Hi, we need a wheeled inspection robot for outdoor high-voltage substations. The buyer is a rental firm that hires robots to grid operators for a few weeks at a time, so they get loaded into vans, knocked about, left in the rain and handed to people with an hour's training. It follows a taught route by itself, takes ordinary and thermal pictures of gauges and switchgear up to 30 m away, then returns to the firm's 36 V dock. Plan for 200 a year.

It must stay within 950 mm long, 600 mm wide and 1,050 mm high wherever the cameras point, and turn round in a 1.1 m aisle. Aim for 80 kg. Over 100 kg, four people won't lift it into a van. We need 1 m/s on the flat, 40 mm kerbs and trench lids, five hours on a charge, IP54, and work in 40 °C air. The cameras have to look all round, including back past the robot itself, from 25° below level to 80° above. Play in the aim can't exceed 50 mm at 30 m. It should stop before it reaches a person, and if it does touch something it mustn't push on. The depot has to change batteries and worn running gear with hand tools.

Parts and labour should stay under €20,000 each, with no more than €30,000 for tooling, so don't give every panel its own tool. We have a fabrication and machine shop with a paint line and electronics benches. Our regular suppliers do castings, forgings, mouldings, extrusions, printed parts, composites, rubber and circuit boards.

## Design

**1. What the yard asks of the machine**

I size the structure for 90 kg, or 883 N, in case the 80 kg aim slips. The cases that matter are:
- a 40 mm kerb
- turning on the spot on dry concrete
- a wheel dropping off a kerb, taken as 883 N on that wheel
- a lift by four handles
- a stop from full speed

**2. Turning in the aisle and still climbing the kerb**

Four fixed, driven 300 mm wheels steer by skidding. The axles are 340 mm apart and the track is 428 mm. The farthest point is the end of the bumper edge, 453 mm from the middle, so the robot turns in 0.91 m.
- Car steering with this wheelbase and 30° of lock sweeps about 2.0 m.
- Two driven wheels with castors fail at the kerb. Even a 300 mm castor needs 102/110 of its load as push, 409 N for half the robot. Two driven wheels grip with about 0.8 × 441 = 353 N.

Torque per wheel:
- Kerb: 221 N × 0.102 m = 22.5 N·m.
- Spot turn: 0.8 × 221 N × 170/214 × 0.15 m = 21 N·m.
- Available: 0.64 N·m × 40 × 0.9 = 23 N·m rated and 60 N·m peak. At 3,000 rpm this gives 1.18 m/s.

Right-angle gearboxes let the motors lie along the side walls, which leaves the middle for the battery. Each axle is 42CrMo4 in two 6204 bearings, 24 mm apart. At 60 N·m the 14 mm left under the inner key seat sees 16T/πd³ = 111 MPa. The kerb drop puts 883 × 51/24 = 1.9 kN on the outer bearing. There is no suspension; the pneumatic tyres take the small shocks.

**3. Seeing past its own mast**

The laser scanner stands on a mast at one end and the camera head at the other. A central camera housing that cleared the 821 mm scanner top would have its axis at 884 mm. Its lamp swings 172 mm above the axis, to 1,056 mm, which is too high.

So one camera hangs on each side of the head, on a common tilt shaft 762 mm up. Facing back, each housing starts 81 mm from the centre line and the mast ends at 80 mm. The highest point at any tilt is 762 + 172 = 934 mm. The swing radius is at most 265 mm, which stays behind the front of the bumper and clears the mast and all that hangs on it.

**4. Aiming without drift**

Pan and tilt each have the same drive: a 25 W servo, a 2:1 belt and a 50:1 worm. The 4.1° worm holds the head with the power off, where a spur or belt drive would need a brake. Output is 0.16 × 2 × 50 × 0.42 = 6.7 N·m.
- Pan: about 0.2 kg·m² reaching 60°/s in 0.3 s needs 0.7 N·m.
- Tilt: 6 kg with its centre 30 mm off the axis would need 1.8 N·m.

Each worm bracket swings on one screw, and a jack screw sets 0.03 mm of backlash. At the wheel's 31.3 mm pitch radius that is 0.055°, or 29 mm at 30 m. Absolute encoders read the outputs. Pan runs on a back-to-back pair of 7008 bearings and tilt on two 6005s. A slip ring makes pan endless. Tilt works from -30° to +90°, with hardened pins as stops 5° beyond.

**5. A body that needs no big tools**

The tub is welded from 5052 sheet, with 3 mm walls and a 5 mm floor. A moulded shell would use up the tooling money. Steel at 2 and 3 mm would weigh about 12.4 kg against 6.6 kg.

Inside, two 8 mm side plates and four slotted bars carry the drives, decks, head and mast. They go in as one bench-built frame. Shims at the axles fill the 1 mm of play on each side, so the weldment needs no machining.

Lifted evenly, each of the four handles passes 883/4 = 221 N into the welded hood rails. Whether rails and seams bear that, and twice as much when only two opposite handles pull, has to be worked out before release.

**6. Rain and heat**

Sealing the large faceted cover would mean long seams on folded sheet. Instead a flat, gasketed top closes the tub, and the blue hoods above it stay open and shed rain. Two filter fans and two outlet filters sit under them. An estimated 35 m³/h carries off 150 W with a rise of about 13 K, less what the walls give off.

**7. Five hours, and a battery that lifts out**

The pack is 36 V × 50 Ah = 1,800 Wh. Turning home at 30 % leaves 1,260 Wh, or 252 W for five hours. Electronics, fans and brakes take about 133 W, or 148 W with converter losses, which leaves about 100 W for motion. The pack lifts out by its handles once four star knobs and ten hatch screws are undone and its plugs are pulled.

**8. Stopping before and after contact**

The robot patrols head first, behind four ultrasonic sensors 519 mm up. Their lower beam edge meets the ground 0.7 m ahead of the bumper. From full speed a quarter-g stop takes 0.28 m, or about 0.4 m with the delay.

Near obstacles, off its route and mast first, it creeps at 0.12 m/s. The rubber edge then uses 4 mm to switch, 3.6 mm in delay and 2.9 mm to brake: 10.5 of its 13 mm. The safety relay waits 0.5 s before it closes the spring brakes, and the controlled stop takes 0.48 s.

If the power fails, the spring brakes stop the robot alone. Each gives 0.25 N·m at the motor and up to 11 N·m at the wheel, so the four reach at most 4 × 11/0.15 = 293 N, or 0.33 g. Brakes of 0.5 N·m could reach 0.66 g and lift the trailing wheels. Without help from gearbox friction they still hold 4 × 0.25 × 40/0.15 = 267 N, enough for a 17° slope.

The camera head faces ahead whenever the robot moves. It then reaches 205 mm to each side, inside the wheels' 254 mm, and at most 158 + 172 = 330 mm forward, inside the bumper's edge, which is 396 mm out at that width. The head's servos back off when their current jumps, but only while they turn the head: the worms lock, so a push from the driving robot doesn't reach them. Their limit of 10 N·m is 38 N at 265 mm.

**9. Leads that come apart**

Head and mast leads plug into M12 and SMA sockets in the tub top and pass the decks in open grommets. Camera leads make a loose three-quarter turn round the tilt shaft before they enter its bore. Motor leads stay low along the walls.

**Making**
- Sheet panels, brackets and trays: laser-cut 5052, folded where needed. Folds stay straight, and pressed-in nuts give thin sheet its threads.
- Side plates and decks: laser-cut 6061. Each side plate's two axle bores are bored in one set-up.
- Cross bars, posts, camera tubes, worm brackets and pedestal channels: sawn from 6063 extrusions, so each needs a constant section.
- Head housing, rear cover, pan base and camera caps: investment-cast A356, machined only at seats, seams and holes.
- Bearing sleeves, axles, shafts and worms: turned. On each sleeve, axle and tilt shaft, the seats that must line up are finished in one holding.
- Wheel trims: moulded ABS. 800 a year justify one tool.
- Charging and antenna boxes: printed nylon, with no tool.
- Bought: motors, gearboxes, drivers, battery, scanner, cameras, wheels, bearings and safety parts.

**Assembly and service**
1. Weld and coat the tub; fit bumpers, buttons, charging box and electronics trays.
2. Lower in the frame, drop in the shims and screw in the four axle units.
3. Fit the battery pan and harness, then close the top.
4. Add decks, mast and pedestal.
5. Build the head on the bench, set it on two dowels, then hang the cameras.
6. Plug in, then fit hoods, wheels, battery, hatch and lid.

A wheel comes off with five trim screws and three bolts. A motor needs the hoods off and the tub top lifted, with the head and mast that stand on it, because the closed tub has no opening at the motors. To keep that lift safe, unplug and take off the head and the mast first, one at a time. The two motors on a side end 12 mm apart and their shafts sit 30 mm deep, so each must come out with its gearbox.

**Check against the brief**
- Volume, 200 a year: suits these processes; only the castings, the special extrusions, the wheel trim and the die-cut gaskets need tools.
- Size: met as drawn, against 950 × 600 × 1,050 mm; check again with the side edges and front scanner. 860 mm long, 508 mm over the wheels, under 530 mm over the swinging head, 934 mm high at most.
- 1.1 m aisle: met, 0.91 m.
- 80 kg aim: missed. The pieces add up to about 90 kg. The side edges and front scanner still to be added may use up much of the 10 kg left below the 100 kg limit; add up again, and weigh the first robot.
- 1 m/s: met by gearing, 1.18 m/s.
- 40 mm kerb and trench lids: torque is enough, 22.5 N·m against 60 N·m peak, and the tub floor is 85 mm up; grip on both to be tested.
- 36 V dock: the voltage matches; contact with the firm's dock to be tested.
- Five hours and IP54: to be tested.
- 40 °C: missed on paper, and to be tested. A pessimistic estimate puts two power-board chips at 133 and 154 °C, so measure these first.
- Pictures at 30 m: to be tested.
- Taught route, interference from live switchgear, and use after an hour's training: to be tested. Knocks in the van: work out the jolts on head and mast, then test.
- View: missed in part. The pan and tilt ranges are enough, but at less than about 10° up the mast blocks the daylight camera from about 10° to 38° off straight back on one side, and the thermal camera on the other. Straight back and more than about 14° down, the low whip antenna crosses the daylight picture. The taught route turns the robot on the spot where mast or antenna would block a picture. That doesn't meet the brief: unless the buyer agrees to it, mast, antenna or cameras must move.
- Aim: worm play when set is 29 mm at 30 m in each axis, 41 mm diagonally; play in the other joints and wear to be tested.
- Stopping: to be tested astern. Missed ahead, where no safety-rated sensor looks out for people: the scanner faces the mast end, so forward stops depend on the ultrasonic sensors. Missed at the robot's sides and at the camera head, which have no contact edge, so a turning robot can push on. Facing ahead, the head stays inside the wheels and bumpers, but something that overhangs them can still meet it first. The locked worms hide that touch from the servos, so the robot can push on there too. How surely the servos back off when they turn the head against something is to be tested. If power fails at full speed, the spring brakes' 0.33 g lifts no wheel if the centre of mass lies midway and below 170/0.33 = 515 mm; to be checked.
- Depot service: met for the battery, wheels and axle units, which come out with hand tools. Not shown for motors and gearboxes: their way out past cross bars and battery pan has to be worked out, and the heavy lift tested. If either fails, the tub needs an opening at each motor.
- Cost: not costed, neither the €20,000 each nor the €30,000 for tooling. Folded sheet, stock sections, four equal wheel drives and two equal head drives serve it.

**To do next**

The model below doesn't have changes 1 to 3 yet; all six points hold up its release.
1. Add contact edges along both sides and round the bumper ends, in the stop circuit. They must stand outside the wheels but within 600 mm, and come off for a wheel change; their travel limits how fast the robot may turn. Work out too how to sense an overhang at the camera head. The slip ring has no circuit free for an edge there.
2. Add a safety-rated laser scanner for outdoor use, facing ahead and wired to the safety relay. It costs money, weight and power.
3. Give the two hot chips a better heat path or larger parts, and work out their temperatures again.
4. Check on the first robot that the centre of mass lies midway between the axles and below 515 mm.
5. Add up weight, unit cost and tooling with these additions, and repeat the load sums if the robot passes 90 kg. Ask the buyer whether the weight will do, and whether turning the robot may make up for the blocked views.
6. Work out the handles' rails and seams, the jolts in the van and the way out for motors and gearboxes, and change what fails.

design.py (build123d, millimetres) builds the pieces and their assembly, and ends with product, the parts list, where each made piece names the folder of its shop programs. Its other words: bodies: what moves as one, the first standing still; joins: how the copies of a body hold; joints: a tree, each at 0 in the pose drawn; stops: copies that meet at the end of a range; couples: gears, screws, belts and cables; rolls: how it runs on the floor; cables: drawn only; order: each copy with the way it comes from, and how far; show: about six seconds of the product at work; along: threaded on before the wire is fixed; yearly: how many are made in a year; spec: the ratings, loads, sizes and flows of such a product; drives: what moves each axis; tools: tool points with their payload. Part 1 of 5:

FILE: design.py
"""Four-wheel, skid-steered substation inspection robot with a pan-tilt camera head and a scanner mast."""
import functools
import math
from collections import namedtuple

from build123d import *


# ---------------------------------------------------------------- axes
AXLE_X, AXLE_Z = 170, 150
PAN_X, PAN_Z = -158, 643
TILT_H = 119  # tilt axis above the underside of the centre housing
PAN_POSE, TILT_POSE = -85, 8  # heading from +x, and elevation
TILT_DOWN, TILT_UP = -30, 90
TILT_STOPS = (TILT_DOWN - 5, TILT_UP + 5)  # beyond the controller's limits

# ---------------------------------------------------------------- tub and frame
TUB_X, TUB_L, TUB_W, TUB_CUT = 23, 616, 320, 48
TUB_Z, TUB_H, WALL_T = 85, 284, 3
FLOOR_T, THIN = 5, 2  # floor, and small brackets and lids
PLATE_T, PLATE_X0, PLATE_X1, PLATE_H = 8, -220, 263, 279  # side plates
SHIM_T, SHIM_W, SHIM_TAB = 1, 104, 30  # play of the frame on each side, which shims fill at the axles, picked from 0.5 to 1.5 to suit the tub
PEG_NOTCH = (7.4, 6, 2)  # width, depth, lead-in: sets the frame lengthwise on two screw heads
PROFILE, SLOT_W, PROFILE_CORE = 30, 6.2, 5  # 30 x 30 slotted profile, M6 core
BAR_X, POST_Y = (-203, -103, 172, 246), 87
TOP_T, TOP_GAP, TOP_SCREW_Y, TAPE = 5, 4, 125, (8, 6)  # tub top and its sealing tape
HATCH, HATCH_LAP, HATCH_PITCH = (226, 212, 3), (16, 18), (92, 100)  # screwed on all four edges
SPONGE_T, SPACER_D, SPACER_T, WASHER_T = 1.5, 8, 1, 1  # sponge gaskets are squeezed down to their spacers
THICK_SPONGE_T, THICK_SPONGE_GAP = 3, 2  # under the hatch and the charge box: free, and squeezed by a third
DECK_Z, DECK_T = 435, 6
DRIVER_X, DRIVER_Z, UNIT_X, UNIT_Z, UNIT_PITCH = 62, 275, (-155, 208), 251, 100
DRIVER_PLUGS, PLUG_L, PLUG_IN = [(22, 10, 23), (30, 8, 12)], 30, 8  # motor, encoder: width, thickness, place from the side plate
BATTERY_X, BATTERY, BATTERY_GRIP = 28, (186, 166, 250), 67  # the handles leave fingers 27 to the hatchway's edge
BATTERY_PORT, BATTERY_PORT_AT = (20, 16, 12), (-60, -50)  # the pack's CAN plug
PAN_T, PAN_H, PAN_FLARE, PAD_T = 2, 78, (7, 30), 6  # battery pan, the width and angle of its lead-in, and its mat
CLAMP_SECTION, CLAMP_L, CLAMP_PAD_T = (60, 25, 3), 160, 10  # hold-down under the hatch; its sponge is squeezed to 7
TRAY_X, TRAY_L, TRAY_W, TRAY_T, MOUNT_H, MOUNT_AT = (-196, 224), (150, 176), 160, 4, 15, (62, 70)
IMU_X = -98
BREAKER_SIZE, BREAKER_AT, RELEASE_X = (46, 19, 45), (85, 127), 0  # beside the hatch, under the lid
FAN_SIZE, FAN_AT, FILTER_SIZE, FILTER_AT = (60, 60, 25), (-153, 80), (40, 80, 12), (285, 55)  # a pair of each in the tub top, under the hoods
LOUVRE_H, LOUVRE_PITCH, LOUVRE_SILL, FAN_LOUVRES, FILTER_LOUVRES = 5, 6.5, 4, 6, 3  # 6480 mm2 in and as much out: 35 m3/h with the mats, and 150 W warm the tub by 10 K
SOCKET_X, SOCKET_Y, AERIAL_Y = (PAN_X, 209), (-26, 0, 26), (-72, -52)  # under head and mast: signal, power, data; the two aerials
SOCKET_D, SOCKET_T, SOCKET_L, SOCKET_PLUG_L, SOCKET_WAY = 16, 4, 16, 38, 20  # M12 connectors to IEC 61076-2, and the ways that their plugs pass
SMA_D, SMA_L, SMA_PLUG_L, SMA_WAY = 6.35, 10, 22, 14
FLOOR_TOP = TUB_Z + FLOOR_T
PLATE_DEEP = WALL_T + SHIM_T + PLATE_T
PLATE_Y = TUB_W / 2 - PLATE_DEEP
TOP_Z = TUB_Z + TUB_H + TOP_GAP
BAR_Z = TOP_Z - PROFILE / 2
POST_L = DECK_Z - TOP_Z - TOP_T
DECK_TOP = DECK_Z + DECK_T
BATTERY_Z = FLOOR_TOP + PAN_T + PAD_T

# ---------------------------------------------------------------- hoods and lid, from the middle of the tub
HOOD_T, HOOD_Z, HOOD_H = 2, 354, 80
HOOD_X, HOOD_Y, HOOD_CUT = 335, 190, 62
CROWN_X, CROWN_Y, CROWN_CUT = 261, 110, 20
HEAD_HOOD_FROM, MAST_HOOD_FROM, MAST_HOOD_STEP = 109, 111, 132
LID_L, LID_H = 208, 42
VENT_W, VENT_H, VENT_UP, VENT_PITCH = 36, 22, 49, 68
FIXING_UP, HANDLE_X, HANDLE_PITCH, HANDLE_SEAT, KNOB_X, TAB_Y, SEAM_SCREW_X = 16, 188, 86, 10, 72, 50, 121
GAUGE, GAUGE_UP = (54, 20), 22
CROWN_HOLE_D, END_HOLES, CORNER_HOLES = 3.4, (34, 95), (18, 85)  # small holes over the vents: pitch, and way up the slope
RAIL_L, RAIL_T, RAIL_LEG, RAIL_LIP, TAB_W = 490, 3, 28, 35, 24

# ---------------------------------------------------------------- bumpers and fittings
BUMPER_Z, BUMPER_TIP, BUMPER_R, BUMPER_Y, BUMPER_BACK = 171, 410, 610, 240, 343
BUMPER_STRIP, STRIP_LIP, BUMPER_CORNERS = 28, 5, (10, 4)  # the strip is an angle, whose lip carries the edge; radii at the plate's ends, ahead and behind
EDGE_D, EDGE_DEEP, EDGE_CAP, EDGE_PLUG = 26, 20, 10, (7, 1.5)
BUMPER_FLANGE, BUMPER_BOLT_Y, BUMPER_BOLT_Z, GUSSET_Y = (190, 56), (-70, -36, 36, 70), (127, 153), 53
STOP_Z, BUTTON_Z, BUTTON_PITCH = 263, 310, 29
CHARGE_BOX, CHARGE_Y, CHARGE_Z = (100, 85, 32), 48, 265
CHARGE_R, CHARGE_T = 9, 3
CHARGE_FLANGE, CHARGE_LIP, CHARGE_BOSS_D, CHARGE_STOP_D = 8, 2, 13, 7  # the gasket lies in a rebate; the lip and a stop at each screw land on the wall
CHARGE_SCREW_HOLE, DRAIN_D, DRAIN_X = 4, 4, 32.5  # a drain on each side of the contacts
CONTACT_BLOCK, CONTACT_PLAY = (50, 16), 0.3  # the contact block's body, and its room on each side in the printed window
GROMMET_D, CHARGE_GROMMET_D, LEAD_GROMMET_D = 10, 12, 7  # holes

# ---------------------------------------------------------------- wheel drive, outward from the tub's wall
TYRE_D, TYRE_W, TYRE_S, TREAD_COUNT = 2 * AXLE_Z, 74, 54, 48
RIM_D, BEAD_D, RIM_S, RIM_T, RIM_BORE, WHEEL_PCD = 222, 203, 56, 5, 50, 84
TRIM_S, TRIM_DEEP, TRIM_LIP, TRIM_T, TRIM_PHASE = 93, 15, 8, 2.2, 103
TRIM_NUT_R, TRIM_SCREW_R, TRIM_CAP_D, SPOKES = 41, 32, 50, 5
TRIM_FIELD, TRIM_SEAM = 2, 0.8  # depth of the field between paired spokes, and of the seam round the cap
TRIM_ROOT_R = TRIM_T / 2  # at the roots of the walls and bosses on its back
VALVE_S, VALVE_L = 69, 26
AXLE_BORE, HOUSING_PCD, CAP_PCD, HOUSING_L, FLANGE_T, HUB_T = 56, 80, 56, 36, 8, 9
AXLE_BEARING_S, AXLE_KEY_S, HUB_KEY_S, HUB_END = (-4, 20), -32, 48, 62
SEAL_GROOVE = (90, 2.7, 1.55)  # for an O-ring 90 x 2, outside the screws: bore, width, depth
REDUCER, REDUCER_T, REDUCER_HOLES, REDUCER_SINK, REDUCER_NOSE, HYPOID_OFFSET, WHEEL_RATIO = 80, 62, 64, 9, 52, 15, 40
MOTOR, MOTOR_PCD, MOTOR_L, BRAKE_L, ENCODER_L = 60, 70, 72, 26, 14  # servo frame 60

# ---------------------------------------------------------------- pedestal and pan base
PED_L, PED_W, PED_H, PED_T, PED_R = 150, 150, 140, 5, 3
WING_Y, WING_Z, WING_H, WING_T = 147, 53, 50, 3
PED_FRONT_T, PED_FRAME_T, PED_COVER_T = 3, 5, 2
SONAR_Y, SONAR_D = (-116, -68, 68, 116), 19
PED_BOLT, BASE_PIN, BASE_PIN_AT = 40, (4, 8), 56
PED_ROOF_T = 8  # the roof's web carries the head's threads, in metal that the seams soften
BASE_SEAT, BASE_WAY = 8, 24  # depth of the seat for the spindle's foot, and the way for the leads
BASE_FLANGE, BASE_FLANGE_T, BASE_W, BASE_H, BASE_BOLT, BASE_RIB = 132, 7, 100, 48, 58, 18
PED_BODY = PED_L - PED_FRONT_T - PED_FRAME_T - PED_COVER_T

# ---------------------------------------------------------------- centre housing: x ahead, y left, z up
HEAD_W, HEAD_H, HEAD_FRONT, HEAD_BACK, BARREL_R, BARREL_X = 150, 185, 86, -110, 68, 48
SEAM = [(-95, 0), (-95, 12), (-71, 50), (-71, HEAD_H)]
HEAD_WALL, HEAD_SIDE, HEAD_FLOOR, COVER_T, CAST_R = 4, 6, 10, 3.5, 1
SEAM_STOCK, DRIVE_SEAT, DRIVE_SEAT_X, DRIVE_SEAT_W, SEAT_CUTTERS = 0.8, 1, -25, 81, (16, 12)  # milled faces: the seam, and the seats of the pan and tilt drives
GASKET_T, GASKET_GAP = 1, 0.8  # rubber, free and squeezed
PAN_BORE, PAN_FLANGE, PAN_FLANGE_T, PAN_PCD, NECK_D = 80, 100, 4, 90, 62
SPINDLE_FOOT, SPINDLE_PCD, PAN_BEARING_H = 70, 56, (4, 19)
RETAINER_PCD, RETAINER_T, RETAINER_GAP = 74, 3, 0.2  # the retainer lands on the outer rings, clear of the sleeve
TILT_BORE, TILT_FLANGE, TILT_FLANGE_T, TILT_PCD, TILT_SHOULDER, TILT_SEAT = 68, 88, 3, 78, 57, 0.5
TILT_FLOAT, WAVE_SPRING = 2, (39, 46.5, 0.45, 2.4, 4)  # room behind the floating bearing; its spring's bore, diameter, strip, height and waves
SHAFT_WINDOW_D, SHAFT_BUSH = 14, (12, 17, 4)  # the leads' way into the shaft, and its bush: bore, flange, depth
STOP_R, STOP_PIN, STOP_ARM, STOP_ARM_Y, STOP_ARM_ROOT = 28.5, (5, 20), (6, 24), -50, 8  # two pins in the fixed bearing's sleeve, and one in the shaft's collar
STOP_OVER, STOP_UNDER = 0.01, 0.02  # press fit: the pins are m6, and their holes are cut with undersize dowel reamers
SHAFT_HALF, SHAFT_BORE, SHAFT_COLLAR, SHAFT_WINDOW_Y, SHAFT_FLAT = 106, 14, 38, 25, 9
MODULE, WHEEL_TEETH, WHEEL_D, WHEEL_W, WHEEL_HUB, WORM_CENTRES, WORM_L = 1.25, 50, 66.4, 12, 10, 40, 26
WHEEL_HUB_D = 48  # abuts the inner ring of a bearing 7008, outside its chamfer
ENCODER_D, ENCODER_T = 56, 5
ENCODER_SHIM_D, ENCODER_SHIM_T = 42, 0.7  # shims between worm wheel and encoder ring, picked to leave 0.3 under the read head
WORM_H, WORM_SPAN, CHEEK_T, BRACKET_H, BELT_CENTRES, BELT_X = 41, 64, 8, 61, 39.5, 54  # for a belt of 140
WORM_BEARING, WORM_FLANGE, WORM_SHIM_T = (8, 22, 7), (25, 1.5), 0.5  # a flanged F608 is clamped at the nut, and a plain 608 floats at the pulley
WORM_FLOAT, WORM_SPRING = 1.5, (17, 21.8, 0.3, 1.9, 3)  # room behind the floating bearing; its spring's bore, diameter, strip, height and waves
WORM_RETAINER, WORM_RETAINER_BOLT = (40, 26), 16
PULLEY_TEETH, BELT_PITCH = (20, 40), 2
BACKLASH, FOOT_HOLES, JACK_H, JACK_L = 0.03, (6, 5.1), 8, 25  # 0.055 degrees: each bracket swings on one foot screw, and a jack screw sets its mesh
HEAD_BOARD, POWER_BOARD, POWER_BOARD_X, BOARD_EDGE = (62, 86), (92, 128), 184, 4
CARRIER_X, CARRIER_SIZE, CARRIER_BOLT, HEAD_BOARD_Y, HEAD_STANDOFF = -64, (22, 70, 90), (-50, 34), 32, 6
POWER_PLUGS = {"supply": (39, 44), "minus": (39, 26), "gauge": (40, 8), "body on": (40, -6), "drives": (39, -46), "contactor": (27, -30),
               "computer": (-30, 57), "controller": (-18, 57), "switch": (-6, 57), "bridge": (6, 57), "speaker": (18, 57),
               "fan": (-39, 26), "scanner": (-39, 13), "beacon": (-39, 0), "drivers": (-39, -13), "safety relay": (-39, -26),
               "head": (-24, -57), "head on": (-6, -57), "stop": (10, -57)}
HEAD_PLUGS = {"slip ring": (6, -35), "pan reader": (-14, -36), "pan servo": (-25, -18), "tilt reader": (25, -6), "tilt servo": (25, 14), "daylight": (9, 27), "thermal": (-6, 27)}
CONVERTER_Y, CONVERTER_CHIP = (36, 8, -36), (9, 1)  # the power board's stages for 12 V, 24 V and the servos, and the chip's place in each
HEAD_BRIDGES = {"pan": (-14, -19), "tilt": (15, 8)}  # the servos' bridges on the head board
POWER_STANDOFF, CONVERTER_PAD, BRIDGE_PAD, GAP_PAD_SQUEEZE = 10, (25, 25), (16, 25), 1  # a soft pad behind each converter and bridge leads its heat into the tray or the carrier
LEAD_ANGLE = 4.1
WHEEL_PITCH_D = MODULE * WHEEL_TEETH / math.cos(math.radians(LEAD_ANGLE))
WORM_PITCH_D = 2 * WORM_CENTRES - WHEEL_PITCH_D
WORM_LEAD = math.pi * WHEEL_PITCH_D / WHEEL_TEETH

# ---------------------------------------------------------------- cameras: z ahead, y up
CAMERA_Y, CAMERA_R, CAMERA_LOW, CAMERA_CUT, CAMERA_T = 143, 62, 63, 26, 3
TUBE_L, TUBE_AHEAD, FRONT_T, VISOR_L, VISOR_T, REAR_L = 226, 6, 8, 27, 5, 20
SHADE_LINE, SHADE_Y, SHADE_RUN = (1.2, 2), -4, (15, 8)  # the groove along each side: depth and width, height, and its run into the front and rear caps
PORTS = [(46, 25), (-46, 25), (-40, -45), (40, -45)]
WINDOW_D, GASKET_D, GLASS_D, GLASS_T, IRIS_D = 76, 72, 84, 3, 44
RING_D, RING_EAR, RING_T = 94, 12, 4  # the window ring is stiff enough to squeeze the gaskets between its four screws
PAD_X, HUB_SIZE, HUB_BOLTS, RING_BOLT = 55, (64, 38, 16), (24, 11), 34
HUB_NOSE, HUB_BORE, HUB_FLANGE_T = 32, 22, 7  # the nose stands against a shoulder of the tilt shaft
HUB_CLAMP, HUB_CLAMP_BOLT, HUB_CLAMP_GAP = (10, 8), 15, 1  # a bar in a notch of the shaft, clear of the hub: two screws at 2.6 N m draw it down with 6 kN, which holds 50 N m
SLED_Y, SLED_L, SLED_W, SLED_T, SLED_BOLT = -32, 150, 56, 3, (18, -51)
LAMP_D, LAMP_Y, LAMP_FROM, LAMP_L, LAMP_BOLT_Z = 48, 97, -28, 150, (-36, -48)
LAMP_BEZEL, REFLECTOR_T = 14, 9

# ---------------------------------------------------------------- mast
MAST_BACK, MAST_SEAM, MAST_FRONT, MAST_Y, MAST_T = 156, 198, 262, 80, 2
MAST_H, MAST_LOW, MAST_BACK_CUT, MAST_FRONT_CUT, MAST_CAP_T = 371, 197, 18, 21, 3
MAST_CAP_X, MAST_TAPE = 226, (4, 2)  # the cap laps over the scanner and squeezes sponge tape onto it
MAST_BAR, MAST_BAR_X = (35, 15), 193.5
SCANNER, SCANNER_X, SCANNER_Z, SCANNER_LEAN = (101, 155, 166), 237, 645, 6
SCANNER_HOOD_ANGLES, SCANNER_HOOD_ROWS = (45, 85), (80, 149)  # the sunken screws of its hood
BEACON_Z, SPEAKER, SPEAKER_Z, SPEAKER_SEAM = 575, (90, 145, 30), 562, -45
PROBE_D, PROBE_L, PROBE_AT = 15, 22, (0, 758)
LOW_BOX, LOW_BOX_AT = (70, 52), (226, -139, 473)
HIGH_BOX, HIGH_BOX_AT, CLIP_SCREW_AT = (30, 70, 32), (208, 527), (228, 572)

# ---------------------------------------------------------------- screws, holes and edges
PITCH = {3: 0.5, 4: 0.7, 5: 0.8, 6: 1, 8: 1.25}
CLEAR = {3: 3.4, 4: 4.5, 5: 5.5, 6: 6.6, 8: 9, 12: 12.5}
LOOSE = {3: 3.8, 4: 5.5, 6: 8}  # where a piece is set, or meets a weldment
CLINCH = {3: (4.2, 6.3, 1.5), 4: (5.4, 7.9, 2), 5: (6.4, 8.7, 2), 6: (8.7, 11, 4)}  # hole, body, height
EDGE_BREAK = 0.3  # chamfer on the cut edges of the outer panels
Holes = namedtuple("Holes", "kind d depth places")  # kind: cut (with the outline), drill, well (blind), ream, spot (flat floor), sunk, tap, blind (tap)
X, Y, Z = Vector(1, 0, 0), Vector(0, 1, 0), Vector(0, 0, 1)
LOW, HIGH = (Align.CENTER, Align.CENTER, Align.MIN), (Align.CENTER, Align.CENTER, Align.MAX)
SIDES = (-1, 1)
FLIP = Rot(180, 0, 0)


def at(x, y, z, way=Z, across=None):
    """A place whose z points along way."""
    return Location(Plane((x, y, z), x_dir=across, z_dir=way))


def ring(pcd, count, z=0, start=0, way=Z):
    return [Rot(0, 0, start + 360 * k / count) * at(pcd / 2, 0, z, way) for k in range(count)]


def grid(x, y, z=0, way=Z):
    return [at(a * x, b * y, z, way) for a in SIDES for b in SIDES]


def on(frames, places):
    """The places on one frame, or on each of several."""
    return [f * p for f in (frames if isinstance(frames, list) else [frames]) for p in places]


def within(frame, places):
    return on(frame.inverse(), places)


def sunk(places, depth):
    return [p * Pos(0, 0, -depth) for p in places]


def behind(places, depth):
    return [p * FLIP for p in sunk(places, depth)]


def facet(foot, top):
    """A hood's facet: x level, y up the slope from its lower edge, z outward."""
    up = (Vector(top) - Vector(foot)).normalized()
    level = Z.cross(Vector(-up.X, -up.Y, 0)).normalized()
    return at(*foot, level.cross(up), level)


# ---------------------------------------------------------------- places: chassis
TUB = Pos(TUB_X, 0, TUB_Z)
ENDS = [Pos(TUB_X, 0, 0) * Rot(0, 0, a) for a in (180, 0)]  # head end, mast end
END_WALLS = [e * at(TUB_L / 2, 0, 0, X, Y) for e in ENDS]
BUTTON_WALL = at(TUB_X + (TUB_L - TUB_CUT) / 2, (TUB_CUT - TUB_W) / 2, 0, X - Y, X + Y)
STOP = [BUTTON_WALL * Pos(0, STOP_Z)]
BUTTONS = [BUTTON_WALL * Pos(s * BUTTON_PITCH / 2, BUTTON_Z) for s in SIDES]
CHARGER = END_WALLS[1] * Pos(CHARGE_Y, CHARGE_Z)
CHARGE_BOSSES = grid(CHARGE_BOX[0] / 2 - CHARGE_R, CHARGE_BOX[1] / 2 - CHARGE_R)
CHARGER_SCREWS = on(CHARGER, behind(CHARGE_BOSSES, WALL_T))
CONTACTS = CHARGER * at(0, -CHARGE_BOX[1] / 2, CHARGE_BOX[2] / 2, -Y, X)
BUMPERS = [Pos(0, 0, BUMPER_Z) * Rot(0, 0, a) for a in (180, 0)]
BUMPER_WALL = (TUB_L / 2 - TUB_X, TUB_L / 2 + TUB_X)
BUMPER_SCREWS = on(END_WALLS, [Pos(y, z, WALL_T) for z in BUMPER_BOLT_Z for y in BUMPER_BOLT_Y])
GROMMETS = on(END_WALLS, [Pos(-14, BUMPER_Z - 24, WALL_T)])
GUSSETS = [b * Pos(x + WALL_T, s * GUSSET_Y, -WALL_T) for b, x in zip(BUMPERS, BUMPER_WALL) for s in SIDES]

PLATES = [at(0, s * PLATE_Y, FLOOR_TOP, s * -Y, s * X) for s in SIDES]  # z inward
BARS = [at(x, 0, BAR_Z, Y, X) for x in BAR_X]
PEGS = [Pos(0, s * (PLATE_Y + PLATE_T / 2), FLOOR_TOP) for s in SIDES]
BAR_SCREWS = [at(x, s * (PLATE_Y + PLATE_T), BAR_Z, s * Y) for s in SIDES for x in BAR_X]
POSTS = [Pos(x, s * POST_Y, DECK_Z - POST_L) for x in BAR_X for s in SIDES]
POST_SCREWS = behind(POSTS, TOP_T)
TOP = Pos(TUB_X, 0, TOP_Z)
TOP_SCREWS = [Pos(x, s * TOP_SCREW_Y, TOP_Z + TOP_T) for x in BAR_X for s in SIDES]
HATCH_SEAT = Pos(BATTERY_X, 0, TOP_Z + TOP_T)
HATCH_HOLES = [Pos(k * HATCH_PITCH[0], s * (HATCH[1] - HATCH_LAP[1]) / 2, HATCH[2]) for k in (-1, 0, 1) for s in SIDES] + grid((HATCH[0] - HATCH_LAP[0]) / 2, HATCH_PITCH[1] / 2, HATCH[2])
HATCH_PLACE = HATCH_SEAT * Pos(0, 0, THICK_SPONGE_GAP)
HATCH_SCREWS = on(HATCH_PLACE, HATCH_HOLES)
CLAMP = HATCH_PLACE * at(0, -CLAMP_L / 2, -CLAMP_SECTION[1], Y, -X)
TOP_FACE = Pos(0, 0, TOP_Z + TOP_T)
CHARGE_BREAKER, BREAKER = (TOP_FACE * Pos(BREAKER_AT[0], s * BREAKER_AT[1]) for s in SIDES)
RELEASE = TOP_FACE * Pos(RELEASE_X, -BREAKER_AT[1])
FANS, FILTERS = ([TOP_FACE * Pos(x, s * y) for s in SIDES] for x, y in (FAN_AT, FILTER_AT))
SOCKETS = on(TOP_FACE, [Pos(x, y) for y in SOCKET_Y for x in SOCKET_X])
SOCKET_PLUGS = sunk(SOCKETS, -SOCKET_T)
AERIAL_SOCKETS = on(TOP_FACE, [Pos(SOCKET_X[1], y) for y in AERIAL_Y])
DECK_SCREWS = sunk(POSTS, -POST_L - DECK_T)
DECKS = [e * Pos(0, 0, DECK_Z) for e in ENDS]
DRIVERS = [at(a * DRIVER_X, s * PLATE_Y, DRIVER_Z, s * -Y, s * -X) for s in SIDES for a in SIDES]
PLUG_SEATS = [at(0, UNIT_PITCH / 2 - 7, z, Y, X) for *_, z in DRIVER_PLUGS]
MOTOR_PLUGS, ENCODER_PLUGS = (on(DRIVERS, [seat]) for seat in PLUG_SEATS)
CONTROLLER, SWITCH, BRIDGE = (at(UNIT_X[k], s * PLATE_Y, UNIT_Z, s * -Y, s * -X) for k, s in ((0, -1), (0, 1), (1, 1)))
UNIT_SCREWS = on([*DRIVERS[:2], CONTROLLER, *DRIVERS[2:], SWITCH, BRIDGE], [Pos(0, s * UNIT_PITCH / 2, 3) for s in SIDES])

PAN = Pos(BATTERY_X, 0, FLOOR_TOP)
PAN_SCREWS = on(PAN, grid(70, 55, PAN_T))
EARTH = Pos(270, 100, FLOOR_TOP)  # a bare patch in the powder coat
TRAYS = [Pos(x, 0, FLOOR_TOP + MOUNT_H) for x in TRAY_X]
MOUNTS = on(TRAYS, grid(*MOUNT_AT, -MOUNT_H))
TRAY_SCREWS = sunk(MOUNTS, -MOUNT_H - TRAY_T)
COMPUTER_SCREWS = on(TRAYS[0], grid(50, 40, 0, -Z))
IMU = Pos(IMU_X, 0, FLOOR_TOP)
IMU_SCREWS = [IMU * Pos(0, s * 26, 4) for s in SIDES]
DIN_RAIL = TRAYS[1] * Pos(50, 0, TRAY_T)
DIN_SCREWS = [DIN_RAIL * Pos(0, s * 52, 1) for s in SIDES]
SAFETY, CONTACTOR = (DIN_RAIL * Pos(0, s * 24, 7.5) for s in SIDES)
POWER = TRAYS[1] * Pos(POWER_BOARD_X - TRAY_X[1], 0, POWER_STANDOFF)
CONVERTER_PADS = on(POWER * Pos(*CONVERTER_CHIP), [Pos(0, y, TRAY_T - POWER_STANDOFF) for y in CONVERTER_Y])
POWER_SCREWS = on(POWER, grid(POWER_BOARD[0] / 2 - BOARD_EDGE, POWER_BOARD[1] / 2 - BOARD_EDGE, 1.6))

HOODS = [e * Pos(0, 0, HOOD_Z) for e in ENDS]
SIDE_FACETS = [facet((0, s * HOOD_Y, 0), (0, s * CROWN_Y, HOOD_H)) for s in SIDES]
END_FACET = facet((HOOD_X, 0, 0), (CROWN_X, 0, HOOD_H))
CORNER_RUN = ((HOOD_X + HOOD_Y - HOOD_CUT) - (CROWN_X + CROWN_Y - CROWN_CUT)) / 2
CORNER_FACETS = [facet((x := HOOD_X - HOOD_CUT / 2, s * (y := HOOD_Y - HOOD_CUT / 2), 0), (x - CORNER_RUN, s * (y - CORNER_RUN), HOOD_H)) for s in SIDES]
HANDLES = on(HOODS, [f * Pos(-s * HANDLE_X, FIXING_UP) for s, f in zip(SIDES, SIDE_FACETS)])
HANDLE_FEET = on(HANDLES, [Pos(s * HANDLE_PITCH / 2, 0) for s in SIDES])
KNOBS = on(HOODS[1], on(SIDE_FACETS, [Pos(s * KNOB_X, FIXING_UP) for s in SIDES]))
HOOD_SCREWS = on(HOODS, [END_FACET * Pos(s * TAB_Y, FIXING_UP) for s in SIDES])
SEAM_SCREWS = on(HOODS, [f * Pos(-s * SEAM_SCREW_X, FIXING_UP) for s, f in zip(SIDES, SIDE_FACETS)])  # beside the lid
RAILS = [h * Pos(0, TUB_W / 2) * Rot(0, 0, 90) for h in HOODS]
TABS = on(HOODS, [Pos(TUB_L / 2, s * TAB_Y) for s in SIDES])
GAUGE_AT = HOODS[1] * END_FACET * Pos(0, GAUGE_UP)
GAUGE_WAY = END_WALLS[1] * Pos(POWER_PLUGS["gauge"][1], HOOD_Z + 7)

# ---------------------------------------------------------------- places: wheel drives (near head, near mast, far head, far mast)
CORNERS = [(a, s) for s in SIDES for a in SIDES]
AXLES = [at(a * AXLE_X, s * TUB_W / 2, AXLE_Z, s * Y, -a * X) for a, s in CORNERS]
WHEELS = [at(a * AXLE_X, s * TUB_W / 2, AXLE_Z, s * Y, X) * Rot(0, 0, -s * TRIM_PHASE) for a, s in CORNERS]
SHIMS = [at(a * AXLE_X, s * (TUB_W / 2 - WALL_T), AXLE_Z, s * -Y, s * X) for a, s in CORNERS]
MOTOR_Y, MOTOR_Z = PLATE_Y - REDUCER_T / 2, AXLE_Z - HYPOID_OFFSET
REDUCERS = [at(a * AXLE_X, s * MOTOR_Y, AXLE_Z, a * Y, -a * X) for a, s in CORNERS]
OUTPUTS = [at(*r.position, r.z_axis.direction, w.x_axis.direction) for r, w in zip(REDUCERS, WHEELS)]
MOTORS = [at(a * (AXLE_X - REDUCER_NOSE), s * MOTOR_Y, MOTOR_Z, a * X, Z) for a, s in CORNERS]
MOTOR_SCREWS = on(MOTORS, ring(MOTOR_PCD, 4, -7, 45, -Z))
REDUCER_SCREWS = on(AXLES, grid(REDUCER_HOLES / 2, REDUCER_HOLES / 2, REDUCER_SINK - REDUCER_T - PLATE_DEEP, -Z))
HOUSING_HOLES, CAP_HOLES = ring(HOUSING_PCD, 6, FLANGE_T), ring(CAP_PCD, 4, HOUSING_L + 9, 45)
HOUSING_SCREWS, CAP_SCREWS = on(AXLES, HOUSING_HOLES), on(AXLES, CAP_HOLES)
AXLE_BEARINGS = on(AXLES, [Pos(0, 0, s) for s in AXLE_BEARING_S])
RIM_HOLES = ring(WHEEL_PCD, 3, RIM_S + RIM_T)
TRIM_HOLES = ring(2 * TRIM_SCREW_R, SPOKES, RIM_S + RIM_T, 180 / SPOKES)
KEY_AT = lambda r, z: at(r, 0, z, X, Z)

# ---------------------------------------------------------------- places: pedestal and head
PEDESTAL = Pos(PAN_X, 0, DECK_TOP)
PED_FACE = PEDESTAL * at(PED_FRONT_T - PED_L / 2, 0, 0, -X, -Y)
PED_REAR = PEDESTAL * at(PED_L / 2 - PED_COVER_T - PED_FRAME_T, 0, 0, X, Y)
PED_FOOT = PED_FACE * Pos(0, 0, -PED_BODY)
PED_ROOF = PED_FACE * Pos(0, PED_H, -PED_BODY) * Rot(0, 0, 180)
WINGS = [PED_FACE * Pos(s * WING_Y, WING_Z + WING_H / 2, -PED_BODY) * Rot(0, 0, s * 90) for s in SIDES]
SONARS = [PED_FACE * Pos(y, WING_Z + WING_H / 2, PED_FRONT_T) for y in SONAR_Y]
PED_COVER_HOLES = [Pos(s * x, y) for s in SIDES for x, y in ((61, 17), (61, 118), (134, WING_Z + WING_H / 2))]
PED_COVER_SCREWS = on(PED_REAR * Pos(0, 0, PED_FRAME_T + PED_COVER_T), PED_COVER_HOLES)
PED_SCREWS = on(PEDESTAL, grid(PED_BOLT, PED_BOLT, PED_T))
BASE = PEDESTAL * Pos(0, 0, PED_H)
BASE_SCREWS = on(BASE, ring(2 * BASE_BOLT, 4, BASE_FLANGE_T))
BASE_PINS = [BASE * Pos(s * BASE_PIN_AT, s * BASE_PIN_AT) for s in SIDES]
SPINDLE = Pos(PAN_X, 0, PAN_Z)
SPINDLE_SCREWS = on(SPINDLE, ring(SPINDLE_PCD, 4, -30, 45, -Z))

HEAD = SPINDLE * Rot(0, 0, PAN_POSE)
TILT = HEAD * Pos(0, 0, TILT_H) * Rot(0, -TILT_POSE, 0)
SHAFT = TILT * at(0, 0, 0, Y, -X)
PAN_TOP = PAN_BEARING_H[1] + 15
SLEEVE_HOLES, RETAINER_HOLES = ring(PAN_PCD, 6, 0, 30, -Z), ring(RETAINER_PCD, 6, PAN_TOP + RETAINER_T)
TILT_SLEEVES = [HEAD * at(0, s * (HEAD_W / 2 - TILT_SEAT), TILT_H, s * Y, X) for s in SIDES]
TILT_SLEEVE_IN = TILT_SHOULDER + TILT_SEAT - HEAD_W / 2
TILT_SLEEVE_HOLES = ring(TILT_PCD, 4, TILT_FLANGE_T)
TILT_MOUTHS = sunk(TILT_SLEEVES, -TILT_SLEEVE_IN)
TILT_BEARINGS = [TILT_MOUTHS[0], TILT_MOUTHS[1] * Pos(0, 0, -TILT_FLOAT)]
STOP_LEAD = math.degrees(math.asin((STOP_PIN[0] + STOP_ARM[0]) / 2 / STOP_R))
STOP_HOLES = [Rot(0, 0, 180 + tilt + s * STOP_LEAD) * at(STOP_R, 0, TILT_SLEEVE_IN, -Z) for s, tilt in zip(SIDES, TILT_STOPS)]
STOP_PINS, STOP_ARM_AT = on(TILT_SLEEVES[0], sunk(STOP_HOLES, STOP_PIN[1] / 2)), SHAFT * KEY_AT(STOP_ARM_ROOT, STOP_ARM_Y)
SEAT_WALLS = (HEAD_FLOOR - DRIVE_SEAT, HEAD_SIDE - DRIVE_SEAT)
BRACKETS = [HEAD * at(-WORM_CENTRES, 0, SEAT_WALLS[0], Z, -Y), HEAD * at(-WORM_CENTRES, SEAT_WALLS[1] - HEAD_W / 2, TILT_H, Y, Z)]  # pan, tilt
BRACKET_FEET = [at(s * 34, -11, 0, -Z) for s in SIDES]
PAN_DRIVE_SCREWS, TILT_DRIVE_SCREWS = (sunk(on(b, BRACKET_FEET), -t) for b, t in zip(BRACKETS, SEAT_WALLS))
JACK_SCREWS = [b * at(0, WORM_CENTRES - d / 2 - JACK_L, JACK_H, -Y) for b, d in zip(BRACKETS, (PAN_BORE, TILT_BORE))]
PAN_WHEEL_H, TILT_WHEEL_Y = SEAT_WALLS[0] + WORM_H, SEAT_WALLS[1] + WORM_H - HEAD_W / 2
WORM_WHEELS = [SPINDLE * Pos(0, 0, PAN_WHEEL_H), SHAFT * Pos(0, 0, TILT_WHEEL_Y)]
ENCODER_SHIMS = sunk(WORM_WHEELS, -WHEEL_W / 2)
ENCODER_RINGS = sunk(ENCODER_SHIMS, -ENCODER_SHIM_T)


def meshed(bracket, wheel):
    """The worm's place, turned so that its thread lies between the wheel's teeth."""
    tooth = (bracket.inverse() * wheel).x_axis.direction
    return bracket * at(0, 0, WORM_H, X, Y) * Rot(0, 0, -WHEEL_TEETH * (math.degrees(math.atan2(tooth.Y, tooth.X)) + 90))


WORMS = [meshed(b, w) for b, w in zip(BRACKETS, WORM_WHEELS)]
WORM_END = WORM_SPAN / 2 + CHEEK_T
CHEEK_FACES = [at(s * WORM_END, 0, WORM_H, s * X, Z) for s in SIDES]  # nut end, pulley end
WORM_RETAINERS = on(BRACKETS, [CHEEK_FACES[0] * Pos(0, 0, RETAINER_GAP), CHEEK_FACES[1]])
WORM_RETAINER_HOLES = [Pos(s * WORM_RETAINER_BOLT, 0, THIN) for s in SIDES]
FIXED_BEARINGS, FLOATING_BEARINGS = WORM_RETAINERS[::2], sunk(WORM_RETAINERS[1::2], WORM_FLOAT + WORM_BEARING[2])
WORM_NUTS = sunk(FIXED_BEARINGS, -WORM_SHIM_T)
SERVO_AT = at(WORM_SPAN / 2, -BELT_CENTRES, WORM_H, X, Z)
SERVOS = on(BRACKETS, [SERVO_AT])
SERVO_HOLES = on(SERVO_AT, grid(15.5, 15.5, CHEEK_T))  # NEMA 17 face
BIG_PULLEYS, SMALL_PULLEYS = sunk(WORMS, -BELT_X), sunk(SERVOS, WORM_SPAN / 2 - BELT_X)
PULLEY_SCREWS = [p * at(r, 0, -7, X) for pair in zip(BIG_PULLEYS, SMALL_PULLEYS) for p, r in zip(pair, (7.5, 6))]
BELTS = on(BRACKETS, [at(BELT_X, 0, WORM_H, X, -Y)])
READERS = sunk(BRACKETS, -BRACKET_H)
READER_HOLES = [Pos(s * 4.5, -14.5, 0) for s in SIDES]
READER_SCREWS = [r * p * Pos(0, 0, z) for r, z in zip(READERS, (10, 8)) for p in READER_HOLES]
COVER_UPPER = [at(-102, s * 62, HEAD_H - 13, -X) for s in SIDES]
COVER_LOWER = [at(-100, s * 56, 6, -X) for s in SIDES]
CARRIER = HEAD * Pos(CARRIER_X, HEAD_W / 2 - HEAD_SIDE, TILT_H)
CARRIER_SCREWS = [HEAD * at(CARRIER_BOLT[0], HEAD_W / 2, TILT_H + s * CARRIER_BOLT[1], Y) for s in SIDES]
CARRIER_NUTS = behind(CARRIER_SCREWS, HEAD_SIDE + THIN)
HEAD_PCB = HEAD * at(CARRIER_X + THIN - HEAD_STANDOFF, HEAD_BOARD_Y, TILT_H, -X, -Y)
HEAD_PCB_SCREWS = on(HEAD_PCB, grid(HEAD_BOARD[0] / 2 - BOARD_EDGE, HEAD_BOARD[1] / 2 - BOARD_EDGE, 1.6))
HEAD_STANDOFFS = sunk(HEAD_PCB_SCREWS, 1.6 + HEAD_STANDOFF)
BRIDGE_PADS = on(HEAD_PCB, [Pos(x, y, THIN - HEAD_STANDOFF) for x, y in HEAD_BRIDGES.values()])

CAMERAS = [TILT * at(0, s * CAMERA_Y, 0, X, Y) for s in SIDES]  # daylight, thermal
TUBE_FRONT, TUBE_REAR = TUBE_AHEAD + TUBE_L / 2, TUBE_AHEAD - TUBE_L / 2
FRONTS = sunk(CAMERAS, -TUBE_FRONT - GASKET_GAP)
REARS = sunk(CAMERAS, GASKET_GAP - TUBE_REAR)
HUBS = [c * at(-s * PAD_X, 0, 0, -s * X, Z) for c, s in zip(CAMERAS, SIDES)]
HUB_HOLES = grid(*HUB_BOLTS)
HUB_SCREWS = sunk(on(HUBS, HUB_HOLES), PAD_X + 1 - CAMERA_R)
CAMERA_HUB_TOP, HUB_CLAMP_DEEP = CAMERA_Y - PAD_X - HEAD_W / 2 - TILT_FLANGE_T - 1, (HUB_FLANGE_T + HUB_SIZE[2]) / 2
HUB_CLAMP_AT = at(-SHAFT_FLAT - HUB_CLAMP[0] / 2, 0, -HUB_CLAMP_DEEP, Y, -X)
HUB_CLAMPS, HUB_CLAMP_HOLES = on(HUBS, [HUB_CLAMP_AT]), [at(HUB_CLAMP[0] / 2, 0, s * HUB_CLAMP_BOLT, X) for s in SIDES]
FRONT_HOLES, REAR_HOLES = [Pos(x, y, FRONT_T) for x, y in PORTS], [at(x, y, -REAR_L + 4, -Z) for x, y in PORTS]
RING_HOLES = grid(RING_BOLT, RING_BOLT, -RING_T, -Z)
SLED_HOLES = [at(s * SLED_BOLT[0], SLED_BOLT[1], -5 - SLED_T, -Z) for s in SIDES]
MODULE_HOLES = [at(s * 18, SLED_Y - SLED_T, z, -Y) for s in SIDES for z in (-50, -120)]
LAMP_SCREWS = on(CAMERAS[0], [at(0, CAMERA_R + 3, z, Y) for z in LAMP_BOLT_Z])
LAMP_WAY, LAMP_PAD_T = at(0, CAMERA_R, LAMP_FROM + 12, Y), 5.5
LAMP_GROMMET = CAMERAS[0] * LAMP_WAY * Pos(0, 0, -LAMP_PAD_T) * FLIP
LAMP_FACE = Pos(0, LAMP_Y, LAMP_FROM + LAMP_L)
VENTS = sunk([r * FLIP for r in REARS], -REAR_L)

# ---------------------------------------------------------------- places: mast
MAST = Pos(0, 0, DECK_TOP)
MAST_BARS = [MAST * Pos(MAST_BAR_X, s * (MAST_Y - MAST_T - MAST_BAR[1] / 2)) for s in SIDES]
MAST_FOOT_SCREWS = on(MAST_BARS, [at(s * 10, 0, -DECK_T, -Z) for s in SIDES])
MAST_CAP_SCREWS = sunk(MAST_BARS, -MAST_H - MAST_CAP_T)
MAST_SIDE = lambda x, zs: [at(x, s * MAST_Y, z, s * Y) for s in SIDES for z in zs]
MAST_BACK_SCREWS, MAST_FRONT_SCREWS = MAST_SIDE(183, (468, 627, 786)), MAST_SIDE(205, (475, 617))
SCANNER_ARM_SCREWS = MAST_SIDE(205, (695, 761, 801))
SCAN = Pos(SCANNER_X, 0, SCANNER_Z) * Rot(0, -SCANNER_LEAN, 0)
SCANNER_HOLES = [at(-MAST_T, s * 64, z, -X) for s in SIDES for z in (20, 120)]
BEACON = at(MAST_FRONT, 0, BEACON_Z, X)
SPEAKER_AT = at(MAST_BACK, 0, SPEAKER_Z, -X, -Y)
PROBE = at(MAST_BACK, *PROBE_AT, -X)
SPEAKER_HOLES = grid(36, SPEAKER[1] / 2 + 10, 3)
HIGH_BOX_PLACE = at(HIGH_BOX_AT[0], -MAST_Y, HIGH_BOX_AT[1], -Y, X)
HIGH_BOX_HOLES = grid(HIGH_BOX[0] / 2 + 5, 22, 3)
HIGH_BOX_SCREWS = on(HIGH_BOX_PLACE, HIGH_BOX_HOLES)
HIGH_BOX_WAY = HIGH_BOX_PLACE * Pos(8, -22)
CLIP_SCREW = at(CLIP_SCREW_AT[0], -MAST_Y, CLIP_SCREW_AT[1], -Y)  # its tip takes a clip for the beacon's lead
LOW_BOX_PLACE = Pos(*LOW_BOX_AT)
LOW_BOX_FACET = HOODS[1] * SIDE_FACETS[0] * Pos(LOW_BOX_AT[0] - TUB_X, (HOOD_Y + LOW_BOX_AT[1]) * math.sqrt(2))
LOW_BOX_FEET = on(LOW_BOX_FACET, [at(s * 20, 0, -HOOD_T, -Z) for s in SIDES])
LOW_LID_HOLES = grid(LOW_BOX[0] / 2 - 5, LOW_BOX[1] / 2 - 5, 2)
AERIAL_GROMMETS = [LOW_BOX_FACET, HIGH_BOX_WAY]
ANTENNAS = [LOW_BOX_PLACE * Pos(-17, 0, 2), HIGH_BOX_PLACE * at(0, HIGH_BOX[1] / 2, 17, Y)]


# ================================================================ features that many pieces share
def drill(holes):
    """Sinks the holes into the part being built. Threads stand at their major diameter."""
    for kind, d, depth, places in holes:
        with Locations(*places):
            Cylinder((CLEAR[d] if kind == "sunk" else d) / 2, depth, align=HIGH, mode=Mode.SUBTRACT)
            if kind == "blind":
                Cylinder((d - PITCH[d]) / 2, depth + 3 * PITCH[d], align=HIGH, mode=Mode.SUBTRACT)
            if kind == "sunk":
                with Locations((0, 0, 1)):
                    Cone(d / 2, 1.12 * d + 1, 0.62 * d + 1, align=HIGH, mode=Mode.SUBTRACT)


def block(x, y, z, centre=(0, 0), z0=0, mode=Mode.ADD):
    with Locations((*centre, z0)):
        Box(x, y, z, align=LOW, mode=mode)


def disc(d, z0, z1, centre=(0, 0), mode=Mode.ADD):
    with Locations((*centre, z0)):
        Cylinder(d / 2, z1 - z0, align=LOW, mode=mode)


def outline(points, radius=0):
    """A polygon with all corners rounded, or those that a dictionary names by their number."""
    with BuildSketch() as sketch:
        with BuildLine():
            Polyline(*points, close=True)
        make_face()
        radii = radius if isinstance(radius, dict) else dict.fromkeys(range(len(points)), radius)
        for k, r in radii.items():
            if r:
                fillet(sketch.vertices().sort_by_distance((*points[k], 0))[0], r)
    return sketch.sketch


def pad(sketch, z0, z1, plane=Plane.XY, mode=Mode.ADD):
    extrude(plane.offset(z0) * sketch, z1 - z0, dir=plane.z_dir, mode=mode)


def slab(x, y, radius, centre=(0, 0)):
    return outline([(centre[0] + a * x / 2, centre[1] + b * y / 2) for a, b in ((-1, -1), (1, -1), (1, 1), (-1, 1))], radius)


def mirrored(half):
    """A path that is symmetric about the x axis, from its half at positive y."""
    return [(x, -y) for x, y in reversed(half)] + half


def folded(path, t):
    """The section of a bent sheet: one face along the path, the metal to its left, inner radius t."""
    points = [Vector(p) for p in path]
    lefts = [Z.cross(b - a).normalized() for a, b in zip(points, points[1:])]
    corners = list(zip([lefts[0], *lefts], [*lefts, lefts[-1]]))
    other = [p + (a + b) * (t / (1 + a.dot(b))) for p, (a, b) in zip(points, corners)]
    radii = {}
    for k, (a, b) in list(enumerate(corners))[1:-1]:
        radii[k], radii[2 * len(points) - 1 - k] = (2 * t, t) if a.cross(b).Z > 0 else (t, 2 * t)
    return outline([*path, *[(p.X, p.Y) for p in reversed(other)]], radii)


def stepped(outside, inside=None, lead=0.5):
    """Half section (r, z) of a turned piece from rows (diameter, from z, to z), its edges chamfered for lead-in."""
    rows = lambda steps: [(d / 2, z) for d, *zs in steps for z in zs]
    points = rows(outside) + rows(inside or [(0, outside[0][1], outside[-1][2])])[::-1]
    section = []
    for a, p, b in zip(points[-1:] + points, points, points[1:] + points[:1]):
        back, ahead = Vector(a) - Vector(p), Vector(b) - Vector(p)
        size = min(lead, back.length / 2.5, ahead.length / 2.5)
        if p[0] and ahead.cross(back).Z > 0 and size >= 0.2:
            section += [(round(q.X, 3), round(q.Y, 3)) for q in (Vector(p) + v.normalized() * size for v in (back, ahead))]
        else:
            section.append(p)
    return section


def spin(section, radius=0, mode=Mode.ADD):
    revolve(Plane.XZ * outline(section, radius), Axis.Z, mode=mode)


def keyseat(width, length, floor, z):
    """A seat for a parallel key to DIN 6885, on the +x side of a shaft."""
    with BuildSketch(Plane(KEY_AT(floor, z))) as seat:
        SlotOverall(length, width)
    extrude(seat.sketch, 10, mode=Mode.SUBTRACT)

def keyway(width, reach, z0, z1):
    block(reach, width, z1 - z0, (reach / 2, 0), z0, Mode.SUBTRACT)


def prism(sketch, z0, z1, holes=(), plane=Plane.XY):
    with BuildPart() as piece:
        pad(sketch, z0, z1, plane)
        drill(holes)
    return piece.part


def turned(section, holes=(), radius=0):
    with BuildPart() as piece:
        spin(section, radius)
        drill(holes)
    return piece.part


def edges_broken(blank, t, covered=lambda point: False):
    """A panel of thickness t with its outline and windows chamfered on both faces, except where they are covered. Round holes stay square, for clinch nuts and seals."""
    with BuildPart() as panel:
        add(blank)
        normals = {}
        for face in panel.faces():
            for edge in face.edges():
                normals.setdefault(edge, []).append(face.normal_at(edge @ 0.5))
        square = [e for e, n in normals.items() if n[0].dot(n[-1]) < 0.5 and abs(e.length - t) > 0.01]
        chamfer([e for e in square if not e.is_closed and not covered(e @ 0.5)], EDGE_BREAK)
    return panel.part


# ================================================================ tub and frame
def tub_path(inset=0):
    """The corners of the tub's far side in plan, from the mast end to the head end."""
    x, y, cut = TUB_L / 2 - inset, TUB_W / 2 - inset, TUB_CUT - inset * (2 - math.sqrt(2))
    return [(x, y - cut), (x - cut, y), (cut - x, y), (-x, y - cut)]


def wall_path():
    """The far side and the head end, up to the two open corners that are welded."""
    (x, y), *rest = tub_path()
    short = WALL_T * math.tan(math.radians(22.5))
    return [(x - short / math.sqrt(2), y + short / math.sqrt(2)), *rest, (-x, short - y)]


def on_far_wall(place):
    return place.position.X < 0 if abs(place.z_axis.direction.Y) < 0.1 else place.position.Y > 0


def on_side(places, side):
    return [p for p in places if p.position.Y * side > 0]


FLOOR_HOLES = [Holes("tap", 4, FLOOR_T, within(TUB, [*sunk(PAN_SCREWS, PAN_T), *MOUNTS, *sunk(IMU_SCREWS, 4), *PEGS])), Holes("tap", 6, FLOOR_T, within(TUB, [EARTH]))]


def tub_plan(inset):
    half = tub_path(inset)
    return outline(half + [(-x, -y) for x, y in half], WALL_T)


def floor_blank():
    return prism(tub_plan(WALL_T), 0, FLOOR_T, FLOOR_HOLES)


def make_floor():
    return edges_broken(floor_blank(), FLOOR_T)


def wall_holes(side):
    holes = [
        (AXLE_BORE + 2, AXLES),
        (LOOSE[6], sunk(HOUSING_SCREWS, FLANGE_T)),
        (CLINCH[6][0], sunk(BUMPER_SCREWS, WALL_T)),
        (GROMMET_D, sunk(GROMMETS, WALL_T)),
        (22.3, STOP),  # panel hole to EN 60947-5-1
        (19.2, BUTTONS),
        (CHARGE_SCREW_HOLE, CHARGER_SCREWS),
        (CHARGE_GROMMET_D, [CHARGER]),
        (LEAD_GROMMET_D, [GAUGE_WAY]),
    ]
    return [Holes("cut", d, WALL_T, within(TUB, here)) for d, places in holes if (here := [p for p in places if on_far_wall(p) == (side > 0)])]


def near_wall_blank():
    return prism(folded([(-x, -y) for x, y in wall_path()], WALL_T), 0, TUB_H, wall_holes(-1))


def make_near_wall():
    return edges_broken(near_wall_blank(), WALL_T)


def far_wall_blank():
    return prism(folded(wall_path(), WALL_T), 0, TUB_H, wall_holes(1))


def make_far_wall():
    return edges_broken(far_wall_blank(), WALL_T)


PLATE_WINDOWS = [(0, 58, 210, 70), (0, 170, 40, 120), (136, 175, 56, 110), (33, 256, 220, 22)]  # x, z, width, height


def plate_holes(side):
    here = lambda places: within(PLATES[side > 0], on_side(places, side))
    return [
        Holes("tap", 6, PLATE_T, here([*behind(HOUSING_SCREWS, FLANGE_T + PLATE_DEEP), *sunk(REDUCER_SCREWS, REDUCER_T - REDUCER_SINK)])),
        Holes("tap", 4, PLATE_T, here(sunk(UNIT_SCREWS, 3))),
        Holes("sunk", 6, PLATE_T, here(BAR_SCREWS)),
    ]


def side_plate(side, bore=AXLE_BORE):
    with BuildPart() as plate:
        pad(slab(PLATE_X1 - PLATE_X0, PLATE_H, 6, (side * (PLATE_X0 + PLATE_X1) / 2, PLATE_H / 2)), -PLATE_T, 0)
        for x, z, width, height in PLATE_WINDOWS:
            pad(slab(width, height, 10, (side * x, z)), -PLATE_T, 0, mode=Mode.SUBTRACT)
        width, depth, lead = PEG_NOTCH
        notch = [(width / 2 + lead + 1, -1), (width / 2, lead), (width / 2, depth)]
        pad(outline(notch + [(-x, z) for x, z in reversed(notch)]), -PLATE_T, 0, mode=Mode.SUBTRACT)
        for a in SIDES:
            disc(bore, -PLATE_T, 0, (a * AXLE_X, AXLE_Z - FLOOR_TOP), Mode.SUBTRACT)
        drill(plate_holes(side))
        if bore == AXLE_BORE:
            chamfer([e for e in plate.edges().group_by(Axis.Z)[-1].filter_by(GeomType.CIRCLE) if abs(2 * e.radius - bore) < 0.01], 0.3)
    return plate.part


def make_near_side_plate():
    return side_plate(-1)


def make_far_side_plate():
    return side_plate(1)


def make_wall_shim():  # slides down between wall and side plate until it stands on the floor
    w, tab = SHIM_W / 2, SHIM_TAB / 2
    half = [(w, FLOOR_TOP - AXLE_Z), (w, w), (tab, w + 28), (tab, TUB_Z + TUB_H - 3 - AXLE_Z)]
    holes = [Holes("cut", AXLE_BORE + 2, SHIM_T, [Pos(0, 0, SHIM_T)]), Holes("cut", LOOSE[6], SHIM_T, ring(HOUSING_PCD, 6, SHIM_T))]
    return prism(outline(half + [(-x, z) for x, z in reversed(half)], 5), 0, SHIM_T, holes)


def profile_points():
    a, w = PROFILE / 2, SLOT_W / 2
    slot = [(w, a), (w, a - 2.5), (8, a - 2.5), (8, a - 4.5), (3.5, 6)]
    side = [(a, a - 1), (a - 1, a), *slot, *[(-x, y) for x, y in reversed(slot)]]
    return [p for c, s in ((1, 0), (0, 1), (-1, 0), (0, -1)) for p in [(x * c - y * s, x * s + y * c) for x, y in side]]


def profile_section():
    section = outline(profile_points())
    with BuildSketch() as profile:
        add(section)
        Circle(PROFILE_CORE / 2, mode=Mode.SUBTRACT)
    return profile.sketch
